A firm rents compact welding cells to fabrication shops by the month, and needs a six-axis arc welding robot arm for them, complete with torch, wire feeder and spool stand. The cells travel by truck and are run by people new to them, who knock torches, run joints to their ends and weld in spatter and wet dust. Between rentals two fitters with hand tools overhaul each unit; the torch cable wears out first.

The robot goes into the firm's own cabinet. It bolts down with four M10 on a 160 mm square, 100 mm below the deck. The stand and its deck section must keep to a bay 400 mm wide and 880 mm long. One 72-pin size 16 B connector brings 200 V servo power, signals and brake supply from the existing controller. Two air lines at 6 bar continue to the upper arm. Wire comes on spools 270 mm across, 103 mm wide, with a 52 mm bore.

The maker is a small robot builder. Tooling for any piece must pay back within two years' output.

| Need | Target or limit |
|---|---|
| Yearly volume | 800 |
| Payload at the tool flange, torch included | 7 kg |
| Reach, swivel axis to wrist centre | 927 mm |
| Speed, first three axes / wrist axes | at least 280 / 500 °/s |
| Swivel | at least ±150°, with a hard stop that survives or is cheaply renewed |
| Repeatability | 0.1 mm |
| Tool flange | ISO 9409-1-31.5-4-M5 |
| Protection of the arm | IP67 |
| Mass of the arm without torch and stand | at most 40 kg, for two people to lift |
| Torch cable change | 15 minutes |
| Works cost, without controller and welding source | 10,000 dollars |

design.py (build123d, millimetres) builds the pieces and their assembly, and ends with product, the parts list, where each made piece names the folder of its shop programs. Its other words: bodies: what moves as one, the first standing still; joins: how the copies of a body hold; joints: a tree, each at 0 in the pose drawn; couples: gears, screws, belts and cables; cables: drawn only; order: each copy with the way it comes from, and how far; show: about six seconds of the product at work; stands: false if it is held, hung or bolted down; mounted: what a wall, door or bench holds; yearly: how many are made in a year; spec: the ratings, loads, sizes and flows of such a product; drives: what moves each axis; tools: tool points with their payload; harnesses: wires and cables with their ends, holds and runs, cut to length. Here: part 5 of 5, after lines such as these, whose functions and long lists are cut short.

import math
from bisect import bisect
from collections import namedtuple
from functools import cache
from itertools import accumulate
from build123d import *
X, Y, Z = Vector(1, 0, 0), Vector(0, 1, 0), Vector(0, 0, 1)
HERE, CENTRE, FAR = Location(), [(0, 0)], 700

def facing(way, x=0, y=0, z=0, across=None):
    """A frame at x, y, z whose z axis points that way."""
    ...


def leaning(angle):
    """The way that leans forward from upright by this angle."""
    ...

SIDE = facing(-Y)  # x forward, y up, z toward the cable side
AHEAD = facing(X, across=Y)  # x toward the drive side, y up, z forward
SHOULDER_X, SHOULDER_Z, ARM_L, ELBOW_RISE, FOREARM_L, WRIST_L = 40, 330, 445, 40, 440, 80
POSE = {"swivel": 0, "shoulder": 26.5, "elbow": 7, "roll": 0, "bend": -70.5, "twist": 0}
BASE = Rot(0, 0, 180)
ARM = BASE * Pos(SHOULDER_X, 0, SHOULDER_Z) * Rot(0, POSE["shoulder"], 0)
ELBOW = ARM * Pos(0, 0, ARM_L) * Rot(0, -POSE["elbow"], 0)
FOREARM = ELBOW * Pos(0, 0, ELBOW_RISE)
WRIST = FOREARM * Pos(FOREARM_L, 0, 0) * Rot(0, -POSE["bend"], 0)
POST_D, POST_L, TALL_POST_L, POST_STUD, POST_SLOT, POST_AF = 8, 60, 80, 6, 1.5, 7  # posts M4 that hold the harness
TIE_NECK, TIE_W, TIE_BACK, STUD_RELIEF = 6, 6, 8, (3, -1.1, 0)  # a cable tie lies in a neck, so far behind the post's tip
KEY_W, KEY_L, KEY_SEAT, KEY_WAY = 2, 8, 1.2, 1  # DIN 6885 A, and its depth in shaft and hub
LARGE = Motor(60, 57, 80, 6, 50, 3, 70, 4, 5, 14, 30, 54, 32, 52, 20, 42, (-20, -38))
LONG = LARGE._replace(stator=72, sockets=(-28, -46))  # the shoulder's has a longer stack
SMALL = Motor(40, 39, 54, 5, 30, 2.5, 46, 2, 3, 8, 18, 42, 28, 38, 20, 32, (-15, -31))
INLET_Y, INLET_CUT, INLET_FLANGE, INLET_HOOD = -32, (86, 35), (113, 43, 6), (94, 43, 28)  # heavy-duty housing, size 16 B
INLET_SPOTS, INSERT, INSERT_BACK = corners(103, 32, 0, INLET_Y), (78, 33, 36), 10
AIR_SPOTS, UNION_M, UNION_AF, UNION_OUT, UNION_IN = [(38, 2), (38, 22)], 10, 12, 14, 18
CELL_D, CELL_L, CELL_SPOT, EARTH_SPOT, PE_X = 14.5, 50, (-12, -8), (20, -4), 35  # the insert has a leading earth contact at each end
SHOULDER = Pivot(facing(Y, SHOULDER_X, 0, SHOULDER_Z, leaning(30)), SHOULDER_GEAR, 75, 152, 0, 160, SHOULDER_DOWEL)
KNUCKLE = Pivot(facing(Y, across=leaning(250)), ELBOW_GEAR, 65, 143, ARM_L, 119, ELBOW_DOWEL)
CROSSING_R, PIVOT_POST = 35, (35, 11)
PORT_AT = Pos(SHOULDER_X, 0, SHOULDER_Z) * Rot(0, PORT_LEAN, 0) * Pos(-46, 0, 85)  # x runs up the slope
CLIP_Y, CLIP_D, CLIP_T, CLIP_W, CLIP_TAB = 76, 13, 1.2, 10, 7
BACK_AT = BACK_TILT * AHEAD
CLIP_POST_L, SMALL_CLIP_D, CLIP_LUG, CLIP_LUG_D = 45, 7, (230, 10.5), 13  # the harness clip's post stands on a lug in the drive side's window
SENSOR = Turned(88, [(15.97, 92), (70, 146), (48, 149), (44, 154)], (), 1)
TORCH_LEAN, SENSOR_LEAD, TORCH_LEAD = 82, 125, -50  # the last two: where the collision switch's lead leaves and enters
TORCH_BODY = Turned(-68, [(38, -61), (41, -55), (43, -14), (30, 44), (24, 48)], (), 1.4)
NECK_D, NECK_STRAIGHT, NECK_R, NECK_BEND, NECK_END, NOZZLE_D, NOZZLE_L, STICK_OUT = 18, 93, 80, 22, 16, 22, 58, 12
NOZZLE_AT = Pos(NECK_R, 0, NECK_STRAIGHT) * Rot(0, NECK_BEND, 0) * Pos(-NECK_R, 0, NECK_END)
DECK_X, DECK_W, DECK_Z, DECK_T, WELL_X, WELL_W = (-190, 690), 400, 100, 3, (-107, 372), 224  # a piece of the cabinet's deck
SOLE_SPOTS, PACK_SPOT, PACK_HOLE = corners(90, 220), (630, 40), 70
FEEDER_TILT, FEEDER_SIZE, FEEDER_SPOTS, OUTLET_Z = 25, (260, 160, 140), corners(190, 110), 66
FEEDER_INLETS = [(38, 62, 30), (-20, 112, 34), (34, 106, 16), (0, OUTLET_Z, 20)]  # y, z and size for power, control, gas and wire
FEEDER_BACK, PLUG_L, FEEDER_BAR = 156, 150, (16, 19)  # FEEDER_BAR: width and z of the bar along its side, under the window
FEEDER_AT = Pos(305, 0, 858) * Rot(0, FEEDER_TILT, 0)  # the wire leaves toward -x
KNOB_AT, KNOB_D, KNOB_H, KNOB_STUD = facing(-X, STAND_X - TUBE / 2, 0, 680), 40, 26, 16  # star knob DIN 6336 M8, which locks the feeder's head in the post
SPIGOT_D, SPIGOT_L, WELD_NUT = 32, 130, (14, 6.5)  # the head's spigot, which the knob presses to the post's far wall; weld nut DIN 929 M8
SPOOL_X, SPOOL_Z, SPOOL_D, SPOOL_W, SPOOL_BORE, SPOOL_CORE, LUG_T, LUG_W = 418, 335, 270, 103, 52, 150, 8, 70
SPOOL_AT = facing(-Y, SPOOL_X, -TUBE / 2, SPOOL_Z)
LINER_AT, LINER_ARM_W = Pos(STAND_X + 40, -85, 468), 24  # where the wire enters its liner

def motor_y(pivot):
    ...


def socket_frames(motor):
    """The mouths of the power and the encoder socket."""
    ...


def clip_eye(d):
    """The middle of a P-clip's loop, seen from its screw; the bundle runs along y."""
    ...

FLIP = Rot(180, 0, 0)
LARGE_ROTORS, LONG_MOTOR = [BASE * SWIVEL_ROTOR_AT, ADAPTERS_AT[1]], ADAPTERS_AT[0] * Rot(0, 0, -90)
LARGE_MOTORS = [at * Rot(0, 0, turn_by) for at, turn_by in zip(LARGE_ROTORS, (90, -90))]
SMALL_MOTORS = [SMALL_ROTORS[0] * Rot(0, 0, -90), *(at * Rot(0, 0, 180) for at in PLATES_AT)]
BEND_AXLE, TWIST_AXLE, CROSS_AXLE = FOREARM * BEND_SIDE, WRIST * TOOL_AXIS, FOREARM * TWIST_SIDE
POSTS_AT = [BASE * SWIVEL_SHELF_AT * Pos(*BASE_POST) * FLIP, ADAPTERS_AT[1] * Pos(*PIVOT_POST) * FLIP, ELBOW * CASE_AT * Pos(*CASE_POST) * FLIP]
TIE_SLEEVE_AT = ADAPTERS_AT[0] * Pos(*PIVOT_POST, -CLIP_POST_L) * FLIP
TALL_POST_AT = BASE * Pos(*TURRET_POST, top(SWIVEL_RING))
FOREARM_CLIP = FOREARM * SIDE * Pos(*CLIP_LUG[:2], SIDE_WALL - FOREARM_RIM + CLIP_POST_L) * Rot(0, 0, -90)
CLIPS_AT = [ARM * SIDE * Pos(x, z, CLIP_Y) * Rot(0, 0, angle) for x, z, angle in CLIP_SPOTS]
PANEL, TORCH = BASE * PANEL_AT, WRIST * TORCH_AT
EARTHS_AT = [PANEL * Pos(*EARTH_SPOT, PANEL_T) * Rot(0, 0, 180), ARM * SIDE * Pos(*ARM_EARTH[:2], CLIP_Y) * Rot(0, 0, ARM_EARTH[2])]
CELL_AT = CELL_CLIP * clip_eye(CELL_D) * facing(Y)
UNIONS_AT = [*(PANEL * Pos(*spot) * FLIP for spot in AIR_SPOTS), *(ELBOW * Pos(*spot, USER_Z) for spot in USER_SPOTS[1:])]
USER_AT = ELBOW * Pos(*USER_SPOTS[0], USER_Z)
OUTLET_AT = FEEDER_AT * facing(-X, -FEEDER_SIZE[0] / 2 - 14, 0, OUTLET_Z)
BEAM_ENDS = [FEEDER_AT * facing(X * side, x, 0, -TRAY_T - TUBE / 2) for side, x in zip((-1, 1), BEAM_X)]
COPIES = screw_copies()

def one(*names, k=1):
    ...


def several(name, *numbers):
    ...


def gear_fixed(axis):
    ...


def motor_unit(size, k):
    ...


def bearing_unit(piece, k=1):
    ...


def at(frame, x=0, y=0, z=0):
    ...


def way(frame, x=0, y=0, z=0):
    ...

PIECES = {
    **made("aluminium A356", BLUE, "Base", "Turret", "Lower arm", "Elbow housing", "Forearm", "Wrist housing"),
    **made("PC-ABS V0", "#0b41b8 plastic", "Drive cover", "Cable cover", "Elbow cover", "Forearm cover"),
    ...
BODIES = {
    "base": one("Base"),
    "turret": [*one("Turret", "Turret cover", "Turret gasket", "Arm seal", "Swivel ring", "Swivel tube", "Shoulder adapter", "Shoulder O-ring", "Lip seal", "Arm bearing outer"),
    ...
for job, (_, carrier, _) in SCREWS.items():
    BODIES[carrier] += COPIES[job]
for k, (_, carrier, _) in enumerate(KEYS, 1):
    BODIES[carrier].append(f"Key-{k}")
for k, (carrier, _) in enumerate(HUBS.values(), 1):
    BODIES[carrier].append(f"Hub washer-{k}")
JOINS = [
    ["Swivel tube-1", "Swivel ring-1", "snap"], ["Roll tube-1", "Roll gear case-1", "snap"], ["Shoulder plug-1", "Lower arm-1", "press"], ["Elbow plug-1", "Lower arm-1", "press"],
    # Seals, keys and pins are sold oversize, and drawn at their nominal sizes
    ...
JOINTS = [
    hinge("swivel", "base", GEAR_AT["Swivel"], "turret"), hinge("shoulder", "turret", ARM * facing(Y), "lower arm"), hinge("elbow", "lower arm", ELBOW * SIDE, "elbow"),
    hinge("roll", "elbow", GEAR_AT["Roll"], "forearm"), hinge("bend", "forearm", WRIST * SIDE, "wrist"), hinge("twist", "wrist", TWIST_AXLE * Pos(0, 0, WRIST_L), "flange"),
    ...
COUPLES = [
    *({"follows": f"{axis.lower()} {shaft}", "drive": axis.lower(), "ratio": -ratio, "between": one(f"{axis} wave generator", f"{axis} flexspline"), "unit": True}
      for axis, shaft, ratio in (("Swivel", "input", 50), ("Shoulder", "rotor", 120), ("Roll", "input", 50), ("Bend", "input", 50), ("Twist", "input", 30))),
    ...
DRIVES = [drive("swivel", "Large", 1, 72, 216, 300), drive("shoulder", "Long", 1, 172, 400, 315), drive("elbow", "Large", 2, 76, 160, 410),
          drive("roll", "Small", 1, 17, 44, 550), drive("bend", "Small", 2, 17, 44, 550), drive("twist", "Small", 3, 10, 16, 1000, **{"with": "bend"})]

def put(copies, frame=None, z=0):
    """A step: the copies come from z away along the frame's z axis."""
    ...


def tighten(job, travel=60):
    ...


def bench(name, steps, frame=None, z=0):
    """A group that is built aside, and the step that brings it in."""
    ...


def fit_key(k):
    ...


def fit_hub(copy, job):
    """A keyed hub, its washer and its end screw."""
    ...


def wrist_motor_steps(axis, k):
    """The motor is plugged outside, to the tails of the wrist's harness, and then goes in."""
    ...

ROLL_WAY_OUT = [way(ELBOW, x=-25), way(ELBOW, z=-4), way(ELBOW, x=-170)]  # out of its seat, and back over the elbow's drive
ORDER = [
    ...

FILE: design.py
    *bench("bend reducer", [
        put(gear_fixed("Bend") + ["Bend flexspline-1"]),
        *bench("bend shaft", [put("Bend shaft-1"), fit_key(1), put("Bend wave generator-1", BEND_AXLE, -40), put("Shaft circlip-1", BEND_AXLE, -30),
                              put(bearing_unit("Pilot", 1), BEND_AXLE, -20)], BEND_AXLE, 50),
        *bench("bend cap", [put("Bend cap-1"), put(bearing_unit("Shaft", 1), BEND_AXLE, -20), tighten("bend grease")], BEND_AXLE, 30),
        {"put": ["Key-3"], "path": [way(BEND_AXLE, x=KEY_SEAT + 0.1), way(BEND_AXLE, z=15)]}], BEND_AXLE, 60),
    tighten("bend reducer"),
    {"put": ["Wrist housing-1"], "path": [way(FOREARM, y=-2.5), way(WRIST, x=110)]}, put("Bend dowel-1", CROSS_AXLE, 110), tighten("bend output", 110),
    *bench("twist shaft", [put("Twist shaft-1"), fit_key(2),
                           *bench("quill", [put("Twist quill-1"), put(bearing_unit("Shaft", 2), TWIST_AXLE, -20), put("Quill snap ring-1", TWIST_AXLE, -20)], TWIST_AXLE, -60),
                           put("Quill shim-1", TWIST_AXLE, -30), fit_key(4), *fit_hub("Mitre gear-2", "twist mitre")], TWIST_AXLE, 80), tighten("quill"),
    # The shaft is backed up through the open gear room while these are pressed on
    put("Twist wave generator-1", TWIST_AXLE, 40), put("Shaft circlip-2", TWIST_AXLE, 30), put(bearing_unit("Pilot", 2), TWIST_AXLE, 20),
    *bench("twist reducer", [put(gear_fixed("Twist") + ["Twist flexspline-1"]), put("Tool flange-1", TWIST_AXLE, 30), put("Tool pin-1", TWIST_AXLE, 30), tighten("tool flange")], TWIST_AXLE, 50),
    *bench("wrist cap", [put("Wrist cap-1"), put("Twist output seal-1", TWIST_AXLE, 20)], TWIST_AXLE, 30), tighten("twist reducer"),
    *bench("cross shaft", [put("Cross shaft-1"), put(bearing_unit("Shaft", 4), CROSS_AXLE, 40), fit_key(6),
                           *bench("carrier", [put("Shaft carrier-1"), put(bearing_unit("Shaft", 3), CROSS_AXLE, -20)], CROSS_AXLE, -70),
                           put("Mitre shim-1", CROSS_AXLE, -30), fit_key(5), *fit_hub("Mitre gear-1", "cross mitre")], CROSS_AXLE, 70), tighten("carrier"),
    *bench("support cap", [put("Support cap-1"), put("Wrist seal-1", CROSS_AXLE, 30)], CROSS_AXLE, 50), put(bearing_unit("Wrist"), CROSS_AXLE, 50), tighten("support cap"),
    put("Carrier circlip-1", CROSS_AXLE, 40), tighten("wrist grease"),
    *wrist_motor_steps("Bend", 1), *wrist_motor_steps("Twist", 2),
    put(several("Harness clip", 1, 2), CLIPS_AT[0], 50), put("Tie sleeve-1", TIE_SLEEVE_AT, 90), tighten("tie sleeve", 90), tighten("clips"),
    put("Lock washer-2", EARTHS_AT[1], 30), tighten("arm earth"),
    put(several("Air union", 3, 4), ELBOW, 25),  # each hose is drawn up through its port, and pushed in first
    {"group": "roll motor", "steps": [put(motor_unit("Small", 1)), *fit_hub("Roll pinion-1", "roll pinion")]},
    {"put": ["@roll motor"], "path": ROLL_WAY_OUT}, tighten("roll motor", 160),
    *bench("connector plate", [
        put("Connector plate-1"), put(one("Inlet housing", "Inlet insert"), PANEL, -40), tighten("inlet"), put(several("Air union", 1, 2), PANEL, -60),
        put(several("Board standoff", 1, 2, 3, 4), PANEL, 40), put("Battery board-1", PANEL, 40), tighten("board"), put("Lock washer-1", PANEL, 30), tighten("earth"),
        *bench("cell", [put("Backup cell-1"), put("Cell clip-1", CELL_AT, 50)], PANEL, 50), tighten("cell clip"), put("Connector gasket-1", PANEL, 50)], PANEL, -60),
    tighten("connector plate"), put("Base gasket-1", BASE, -30), put("Base lid-1", BASE, -30), tighten("base lid"),
    put("Turret gasket-1", BASE * PORT_AT, 30), put("Turret cover-1", BASE * PORT_AT, 30), tighten("turret cover"),
    put("Arm gasket-1", ARM * SIDE, -50), put("Drive cover-1", ARM * SIDE, -50), tighten("drive cover"),
    put("Arm gasket-2", ARM * SIDE, 50), put("Cable cover-1", ARM * SIDE, 50), tighten("cable cover"),
    put("Elbow gasket-1", ELBOW * BACK_AT, -60), put("Elbow cover-1", ELBOW * BACK_AT, -60), tighten("elbow cover"),
    put("Forearm gasket-1", BEND_AXLE, 40), put("Forearm cover-1", BEND_AXLE, 40), tighten("bend cover"),
    put("Forearm gasket-2", CROSS_AXLE, 40), put("Forearm cover-2", CROSS_AXLE, 40), tighten("twist cover"),
    put("Tool adapter-1", TWIST_AXLE, 30), tighten("tool adapter"), put("Mount dowel-1", TWIST_AXLE, 30),
    *bench("sensor", [put("Collision sensor-1"), put(several("Mount dowel", 2, 3), TWIST_AXLE, 20)], TWIST_AXLE, 30), tighten("sensor", 90),
    *bench("torch", [put("Torch bracket-1"), put("Insulating sleeve-1", TORCH, -40), put("Torch body-1", TORCH, -80), tighten("clamp")], TWIST_AXLE, 30),
    tighten("bracket"), put(one("Torch neck", "Gas nozzle", "Contact tip"), TORCH, 30),
]
STAND_ORDER = [
    put("Deck-1"), put(several("Deck bearer", 1, 2), HERE, -30),
    *bench("stand", [put("Stand foot-1"), put("Stand post-1", HERE, 30), put("Weld nut-1", KNOB_AT, 30), put(one("Spool lug", "Liner arm"), SPOOL_AT, 30)], HERE, 30),
    tighten("stand"), put("Liner inlet-1", HERE, 40),
    *bench("stand head", [put("Stand beam-1"), put("Stand spigot-1", HERE, -30)], HERE, SPIGOT_L + 40), put("Star knob-1", KNOB_AT, 30),
    put("Feeder tray-1", FEEDER_AT, 50), put("Nut plate-1", FEEDER_AT * AHEAD, -100), tighten("tray", 80),
    *(put(f"Tube cap-{k}", frame, 30) for k, frame in enumerate(BEAM_ENDS, 1)),
    put(one("Feeder", "Feeder window frame", "Feeder outlet", "Feed rolls"), FEEDER_AT, 40), tighten("feeder"),
    put(one("Spool spindle", "Spool brake disc", "Spool hub", "Spool brake spring", "Spool brake knob"), SPOOL_AT, 30), tighten("spool hub"),
    put(one("Spool", "Spool wire"), SPOOL_AT, 180), put("Spool nut-1", SPOOL_AT, 70),
]


# ---------------------------------------------------------------- wiring
# The controller stands in a cabinet of its own; all rails come from it through the 72-pin inlet.
#   200 V, three phases and PE from one amplifier a motor: 4.2 A (10 peak) for the long motor, 2.8 A (9.3 peak) for the large ones, 0.9 A (3.2 peak) for the small ones
#   24 V from one brake output a motor, 0.3 A; the brakes are spring-applied
#   5 V, 0.15 A, and RS-485 from one encoder input a motor, as two pairs in one screen, which has a pin of its own at each plug and ends on the encoder's case
#   3.6 V from the backup cell, through the battery board, 50 uA an encoder
#   24 V, 1 A, and two inputs at the user socket; two air lines at 6 bar
# The stop buttons and the door switch act on two channels in the controller: they cut the amplifiers and drop the brakes' 24 V.
# The frame is earthed through one leading contact of the inlet, and the motors and the lower arm through the other. Empty pins part power from signals there.
# The shoulder, elbow and roll motors go in with their leads on. The arm's harness is threaded down from the elbow, and its contacts are then latched into the inlet;
# it meets these leads, and the wrist's harness, in plug pairs behind the turret's and the elbow's cover.
# The wrist's harness is laid in the empty forearm; its tails reach 50 out of the side windows, where their housings go on.
MOTORS = {"S": ("Large", 1), "L": ("Long", 1), "U": ("Large", 2), "R": ("Small", 1), "B": ("Small", 2), "T": ("Small", 3)}
SERVOS = {"Long": (LONG, [LONG_MOTOR], "AWG20", 4.2), "Large": (LARGE, LARGE_MOTORS, "AWG20", 2.8), "Small": (SMALL, SMALL_MOTORS, "AWG24", 0.9)}
POWER = [("U", "red"), ("V", "white"), ("W", "blue"), ("BRAKE+", "yellow"), ("BRAKE-", "yellow"), ("PE", "green-yellow")]
SIGNALS = [("5V", "orange", 0.15), ("0V", "black", 0.15), ("DATA+", "blue", 0.02), ("DATA-", "white", 0.02), ("SCREEN", "bare", 0)]
BACKUP = [("BAT+", "violet"), ("BAT-", "grey")]
USER_WIRES = [("+24V", "brown"), ("0V", "blue"), ("IN1", "black"), ("IN2", "white")]
USER_PIN, SIGNAL_PIN, TIE_Z = 36, 42, POST_L - TIE_BACK  # the inlet's pins before the user's, and before the encoders'
Port = namedtuple("Port", "power signal first backup")  # where a motor's lines end: its power pins, the signal plug and the pins before its own, and the backup pins
# The plug pairs, for power and for the encoder; z looks away from the arm's harness
PAIRS = {"L": [BASE * facing(-Y, x, 0, z, leaning(30)) for x, z in ((-46, 286), (-54, 272))],
         "U": [ELBOW * facing(leaning(105), -52, y, z, Y) for y, z in ((24, -22), (22, -36))],
         "R": [ELBOW * facing(Z, -78, y, 14) for y in (21, 10)],
         "wrist": [ELBOW * facing(Z, -79, y, 14) for y in (-16, -3)]}


def aim(frame, x=0, y=0, z=0, word="along"):
    return {"at": at(frame, x, y, z), word: way(frame, z=1)}


def motor_case_of(axis):
    return "{} motor case-{}".format(*MOTORS[axis])


def motor_ends(axis):
    size, k = MOTORS[axis]
    motor, frame = SERVOS[size][0], SERVOS[size][1][k - 1]
    return {f"{axis}_{job}": {"on": motor_case_of(axis), "by": plug_name, **aim(frame * mouth, word="out"), "row": way(frame * mouth, x=1), "keyed": "by the length of its lead, and a marker sleeve"}
            for job, plug_name, mouth in zip(("power", "encoder"), ("Micro-Fit 2x3", "JST GH 7"), socket_frames(motor))}


def pair_ends(pair, harness=None):
    """One half of both plug pairs: the arm's, if the harness that it meets is named."""
    plugs = ("Micro-Fit 2x6", "DF11 2x7") if pair == "wrist" else ("Micro-Fit 2x3", "DF11 2x4")
    name, other, side = (pair, f"{harness}.arm", FLIP) if harness else ("arm", f"Arm.{pair}", HERE)
    return {f"{name}_{job}": {"mates": f"{other}_{job}", "body": "turret" if pair == "L" else "elbow", "by": plug_name, **aim(frame * side, word="out"), "row": way(frame, x=1),
                              "keyed": "by a marker sleeve"}
            for job, plug_name, frame in zip(("power", "encoder"), plugs, PAIRS[pair])}


def plug_port(name, k=0):
    """The pins of the k-th motor in a power and an encoder plug."""
    return Port([f"{name}_power.{6 * k + j}" for j in range(1, 7)], f"{name}_encoder", 7 * k, [f"{name}_encoder.{7 * k + j}" for j in (6, 7)])


def inlet_port(k):
    return Port([*(f"inlet.{5 * k + j}" for j in range(1, 6)), "earths.1"], "inlet", SIGNAL_PIN + 5 * k, [f"battery.{2 * k + j}" for j in (1, 2)])


def servo_wires(axis, near, far):
    *_, size, amps = SERVOS[MOTORS[axis][0]]
    loads = [(size, amps)] * 3 + [("AWG26", 0.3)] * 2 + [(size, 0)]
    return [*([net if net == "PE" else f"{axis}_{net}", a, b, f"{gauge} PTFE flex 600 V {colour}", load] for (net, colour), (gauge, load), a, b in zip(POWER, loads, near.power, far.power)),
            *([net, a, b, f"AWG28 PTFE flex {colour}", 0.001] for (net, colour), a, b in zip(BACKUP, near.backup, far.backup))]


def encoder_cable(axis, near, far):
    return {"kind": "4x0.14 screened twisted pair PTFE robot cable", "d": 2.8, "from": near.signal, "to": far.signal,
            "cores": [[f"{axis}_{net}", str(near.first + j), str(far.first + j), colour, amps] for j, (net, colour, amps) in enumerate(SIGNALS, 1)]}


def servo_lines(links, wires=(), cables=()):
    return {"wires": [*(wire for link in links for wire in servo_wires(*link)), *wires], "cables": [*(encoder_cable(*link) for link in links), *cables]}


def motor_leads(axis, power, encoder):
    return {"name": f"{axis} leads", "after": motor_case_of(axis), "ends": {**pair_ends(axis), **motor_ends(axis)},
            "runs": [["arm_power", *power, f"{axis}_power"], ["arm_encoder", *encoder, f"{axis}_encoder"]], **servo_lines([(axis, plug_port("arm"), plug_port(axis))])}


def braided(*run):
    return {"via": list(run), "cover": "braid"}


def tie(k, frame):
    return {"tie": f"Tie post-{k}", **aim(frame)}


def crossing(link, pivot, y):
    return link * pivot.axis * Pos(CROSSING_R, 0, y)


ARM_PORTS = [*map(plug_port, "SLUR"), plug_port("wrist", 0), plug_port("wrist", 1)]
HARNESSES = [
    {"name": "Arm", "after": "Harness clip-1",
     "ends": {"inlet": {"on": "Inlet housing-1", "drawn": "Inlet insert-1", "by": "heavy-duty 72", "amps": 10, "fitted_in_place": True, **aim(PANEL, 0, INLET_Y, INSERT_BACK, "out")},
              **{f"PE{k}": {"on": "Inlet insert-1", "by": "ferrule", **aim(PANEL, side * PE_X, INLET_Y, INSERT_BACK, "out")} for k, side in ((1, 1), (2, -1))},
              "earths": {"by": "splice", **aim(PANEL * facing(Y, -PE_X + 5, INLET_Y + 32, 52))},
              **{name: {"on": copy, "by": "ring M4", "at": at(frame), "out": way(frame, x=1), "row": way(frame, z=1)}
                 for name, copy, frame in zip(("earth", "arm_earth"), one("Connector plate", "Lower arm"), EARTHS_AT)},
              "battery": {"board": "Battery board-1", "ref": "J3"},
              "user": {"on": "User socket-1", "by": "JST GH 4", **aim(USER_AT * FLIP, z=UNION_IN, word="out"), "row": way(USER_AT, x=1)},
              **{f"air{k}": {"on": f"Air union-{k}", "by": "fitting", **aim(frame * FLIP, z=UNION_IN, word="out")} for k, frame in enumerate(UNIONS_AT, 1)},
              **motor_ends("S"), **pair_ends("wrist", "Wrist"), **{name: end for axis in "LUR" for name, end in pair_ends(axis, f"{axis} leads").items()}},
     "holds": {"base fork": aim(BASE * facing(X, -48, -6, 40)),
               "base tie": tie(1, POSTS_AT[0] * Pos(12, 0, TIE_Z) * Rot(0, -8, 0)),
               "turret tie": {"tie": "Tall tie post-1", **aim(TALL_POST_AT, 12, 0, TALL_POST_L - TIE_BACK)},
               "shoulder tie": {"tie": "Tie sleeve-1", "after": "Tie sleeve-1", **aim(crossing(BASE, SHOULDER, motor_y(SHOULDER) - TIE_Z), 1.5)},
               **{f"clip {k}": {"by": f"Harness clip-{k}", **aim(frame * clip_eye(CLIP_D) * facing(Y))} for k, frame in enumerate(CLIPS_AT, 1)},
               "elbow tie": tie(2, crossing(ELBOW, KNUCKLE, motor_y(KNUCKLE) - TIE_Z)),
               "elbow fork": aim(ELBOW * facing(Vector(-1, 0.5, -0.2), -54, -12, -20))},
     "runs": [["inlet", 70, "base fork", 50, "base tie"],
              braided("base tie", 345, at(BASE, 0, 0, 112), at(BASE, 0, 0, 205),  # half a coil in the turret eases the swivel's twist
                      at(BASE, 24, -10, 240), at(BASE, 34, 20, 246), at(BASE, 2, 36, 252), "turret tie"),
              braided("turret tie", 195, at(BASE, -18, 8, 348), at(BASE, 8, 6, 383), at(BASE, 48, 2, 380), "shoulder tie"),
              braided("shoulder tie", 260, at(crossing(BASE, SHOULDER, -82)), at(ARM, -25, -99, 60), at(ARM, -55, -90, 125), "clip 1", 69, "clip 2"),
              braided("clip 2", 278, at(ARM, -55, -90, 330), at(ARM, -58, -98, 400), at(crossing(ELBOW, KNUCKLE, -74)), "elbow tie"),
              ["elbow tie", 41, "elbow fork"],
              ["PE1", 82, "earth"], ["PE2", 56, "earths"], ["earths", 60, "base fork"], ["clip 1", 30, "arm_earth"],
              ["base fork", 110, "battery"], ["base fork", 105, "air1"], ["base fork", 120, "air2"], ["base fork", 125, "S_power"], ["base fork", 115, "S_encoder"],
              ["turret tie", 105, at(BASE, -24, 22, 312), at(BASE, -42, 32, 292), "L_power"], ["turret tie", 135, at(BASE, -22, 26, 314), at(BASE, -44, 40, 284), "L_encoder"],
              ["elbow fork", 68, at(ELBOW, -80, 8, -18), "U_power"], ["elbow fork", 60, at(ELBOW, -74, 6, -31), "U_encoder"], ["elbow fork", 55, "R_power"], ["elbow fork", 50, "R_encoder"],
              ["elbow fork", 40, "wrist_power"], ["elbow fork", 44, "wrist_encoder"], ["elbow tie", 115, "user"],
              ["elbow tie", 140, at(ELBOW, -50, -24, 12), at(ELBOW, -24, -31, 48), "air3"], ["elbow tie", 150, at(ELBOW, -48, -27, 12), at(ELBOW, -14, -34, 44), "air4"]],
     **servo_lines([(axis, inlet_port(k), ARM_PORTS[k]) for k, axis in enumerate(MOTORS)],
                   [*([f"USER_{net}", f"inlet.{USER_PIN + j}", f"user.{j}", f"AWG26 PTFE flex {colour}", 1] for j, (net, colour) in enumerate(USER_WIRES, 1)),
                    ["PE", "PE1.1", "earth.1", "1.5 mm2 flex green-yellow"], ["PE", "PE2.1", "earths.1", "1.5 mm2 flex green-yellow"],
                    ["PE", "earths.1", "arm_earth.1", "AWG20 PTFE flex 600 V green-yellow"]],
                   [{"kind": "PU hose", "d": 4, "from": f"air{k}", "to": f"air{k + 2}"} for k in (1, 2)])},
    motor_leads("L", [115, at(BASE, -38, -30, 302)], [140, at(BASE, -42, -42, 292)]),
    motor_leads("U", [105, at(ELBOW, -15, 2, -58)], [108, at(ELBOW, -15, -10, -58)]),
    motor_leads("R", [150, at(ELBOW, -50, 22, 50), at(ELBOW, 10, 38, 66)], [150, at(ELBOW, -45, 16, 56), at(ELBOW, 0, 36, 74)]),
    {"name": "Wrist", "after": "Forearm clip-1",
     "ends": {**pair_ends("wrist"), **{name: {**end, "fitted_in_place": True} for axis in "BT" for name, end in motor_ends(axis).items()}},
     "holds": {"fork": aim(ELBOW * facing(X, -45, -12, 44)), "roll tie": tie(3, POSTS_AT[2] * Pos(0, 9, TIE_Z)),
               "clip 3": {"by": "Forearm clip-1", **aim(FOREARM_CLIP * clip_eye(SMALL_CLIP_D) * facing(Y))}},
     "runs": [["arm_power", 50, "fork"], ["arm_encoder", 50, "fork"], braided("fork", 54, "roll tie", 248, at(FOREARM, 55), at(FOREARM, 135), "clip 3"),
              ["clip 3", 105, at(FOREARM, 258, 14, 22), "B_power"], ["clip 3", 100, at(FOREARM, 256, -22, -26), "B_encoder"],
              ["clip 3", 100, at(FOREARM, 258, -24, -18), "T_power"], ["clip 3", 110, at(FOREARM, 254, 26, 26), "T_encoder"]],
     **servo_lines([(axis, plug_port("arm", k), plug_port(axis)) for k, axis in enumerate("BT")])},

    {"name": "Cell lead", "after": COPIES["cell clip"][0],
     "ends": {"cell": {"on": "Backup cell-1", "by": "lead", **aim(CELL_AT, z=CELL_L / 2, word="out")}, "board": {"board": "Battery board-1", "ref": "J1"}},
     "runs": [["cell", 45, "board"]],
     "wires": [["CELL", "cell.1", "board.1", "AWG26 PTFE red", 0.001], ["BAT-", "cell.2", "board.2", "AWG26 PTFE black", 0.001]]},
    {"name": "Sensor lead",  # the collision switch, normally closed, joins two control cores of the torch's cable
     "ends": {"switch": {"on": "Collision sensor-1", "by": "lead", **aim(WRIST * facing(Vector(0, -1, -1).normalized(), SENSOR_LEAD), z=SENSOR.outside[1][0] / 2, word="out")},
              "torch": {"on": "Torch body-1", "by": "lead", **aim(TORCH * facing(-Y, 0, 0, TORCH_LEAD), z=TORCH_BODY.outside[2][0] / 2, word="out")}},
     "runs": [["switch", 140, "torch"]],
     "cables": [{"kind": "2x0.25 sensor cable", "d": 3.5, "from": "switch", "to": "torch", "cores": [["CRASH+", "1", "1", "brown", 0.02], ["CRASH-", "2", "2", "blue", 0.02]]}]},
    {"name": "Hose pack",
     "ends": {"source": {"by": "open", "fitted_in_place": True, **aim(Pos(*PACK_SPOT), z=DECK_Z - 40, word="out")},
              **{name: {"on": "Feeder-1", "by": by, **aim(FEEDER_AT * AHEAD, y, z, FEEDER_BACK, "out")}
                 for (y, z, _), name, by in zip(FEEDER_INLETS, ("power", "control", "gas"), ("lead", "lead", "fitting"))},
              **{name: {"on": "Feeder outlet-1", "by": "lead", **aim(FEEDER_AT, -FEEDER_SIZE[0] / 2 - x, 0, OUTLET_Z + 23.5, "out")} for name, x in (("collision", 96), ("touch", 70))}},
     "holds": {"mouth": aim(HERE, 568, 40, 765), "strap": {"tie": "Stand post-1", **aim(HERE, 542, 25, 500)}},
     "runs": [{"via": ["source", 458, "strap", 268, "mouth"], "cover": "conduit 48"}, ["mouth", 133, "power"], ["mouth", 195, "control"], ["mouth", 160, "gas"],
              ["mouth", 615, [520, 30, 905], [435, 0, 997], [335, 0, 1061], [207, 0, 1088], "collision"], ["mouth", 565, [520, 45, 890], [430, 20, 985], [330, 15, 1042], [215, 5, 1074], "touch"]],
     "cables": [{"kind": kind, "d": d, "from": "source", "to": end}
                for kind, d, end in (("welding cable", 14, "power"), ("control cable", 10, "control"), ("black gas hose", 9, "gas"), ("sensor cable", 7, "collision"), ("sensor cable", 7, "touch"))]},
]
LINER_MOUTH = at(LINER_AT, z=LUG_T + UNION_OUT)
# The welding wire: off the spool, in a liner to the feeder, in the torch's own cable with current, gas and control cores, and out of the contact tip.
# The current returns from the fixture straight to the source. The torch cable, 1.7 m long, stands in a free arch and one wide turn under the forearm, on radii of over 100.
# It follows the welding poses in front of the robot, not each axis's whole range, which the controller narrows in the cell; so it is drawn here, and not laid as a harness
CABLES = [
    {"d": 1, "finish": "copper", "through": [["base", at(SPOOL_AT, 94, -14, 65), [0.1, 0, 1]], ["base", at(LINER_AT, z=LUG_T - UNION_IN), Z], ["base", LINER_MOUTH, Z]]},
    {"d": 8, "finish": "black plastic", "through": [["base", LINER_MOUTH, Z], ["base", [612, -50, 735], [0, 0.2, 1]],
                                                    ["base", at(FEEDER_AT, FEEDER_BACK, 0, OUTLET_Z), way(FEEDER_AT, x=-1)]]},
    {"d": 32, "finish": "black rubber",
     "through": [["base", at(OUTLET_AT, z=PLUG_L), way(OUTLET_AT, z=1)], ["base", [-86, -39, 1097], [-0.94, -0.33, 0.08]], ["elbow", [-315, -154, 945], [-0.32, -0.3, -0.9]],
                 ["elbow", [-337, -160, 804], [0, 0.26, -0.97]], ["elbow", [-331, -88, 697], [0.06, 0.8, -0.6]], ["elbow", [-328, 74, 656], [0.03, 1, -0.03]],
                 ["elbow", [-348, 240, 668], [-0.48, 0.86, 0.19]], ["elbow", [-425, 306, 683], [-0.94, 0.34, 0.04]], ["elbow", [-519, 307, 672], [-0.91, -0.32, -0.25]],
                 ["elbow", [-585, 249, 640], [-0.42, -0.83, -0.36]], ["wrist", [-589, 123, 605], [0.21, -0.95, -0.22]], ["flange", [-584, 27, 554], [-0.14, -0.65, -0.74]],
                 ["flange", at(TORCH, z=TORCH_BODY.start), way(TORCH, z=1)]]},
    {"d": 1, "finish": "copper", "through": [["flange", at(TORCH * NOZZLE_AT, z=NOZZLE_L + z), way(TORCH * NOZZLE_AT, z=1)] for z in (0, STICK_OUT)]},
]

product = {
    "name": "Six-axis arc welding robot",
    "yearly": 800,
    "pieces": PIECES,
    "bodies": BODIES,
    "joins": JOINS,
    "joints": JOINTS,
    "couples": COUPLES,
    "drives": DRIVES,
    "tools": [{"on": "Tool flange-1", "at": at(WRIST, WRIST_L), "payload_kg": 7}],
    "order": [*STAND_ORDER, *bench("robot", ORDER, HERE, 120)],
    "harnesses": HARNESSES,
    "cables": CABLES,
    "show": [
        {"move": {"swivel": -30, "shoulder": -22, "elbow": 8, "roll": 25, "bend": 15, "twist": -40}, "seconds": 1},
        {"move": {"swivel": -16, "shoulder": 8, "elbow": 0, "roll": 12, "bend": 8, "twist": -20}, "seconds": 1},
        {"move": {"swivel": 0, "shoulder": 5, "elbow": -5, "roll": 12, "bend": 10, "twist": 0, "spool": 120}, "seconds": 1.2, "steady": True},
        {"move": {"swivel": 16, "shoulder": 8, "elbow": 0, "roll": 12, "bend": 8, "twist": 20, "spool": 240}, "seconds": 1.2, "steady": True},
        {"move": {"swivel": 35, "shoulder": -25, "elbow": -10, "roll": -30, "bend": 138, "twist": 70}, "seconds": 1.4},
        {"move": dict.fromkeys(POSE, 0), "seconds": 1.2},
    ],
    "stands": False,
    "mounted": ["Base-1", "Deck-1"],  # on the cabinet's frame; the base by four M10 bolts and two dowels
    # 34 kg of arm; torch and mount 1.6, feeder 6, spool 6.2, stand 6.2 and deck 12.3 kg are estimates
    "spec": {"grams": 66300, "volts": 200, "watts": 1000, "ip": 67, "mates": [["Tool flange-1", "PCD 31.5"]],
             "flows": [{"of": "air", "bar": 6, "in": at(UNIONS_AT[k], z=2), "out": at(UNIONS_AT[k + 2], z=2), "bore": 2} for k in (0, 1)]},
}
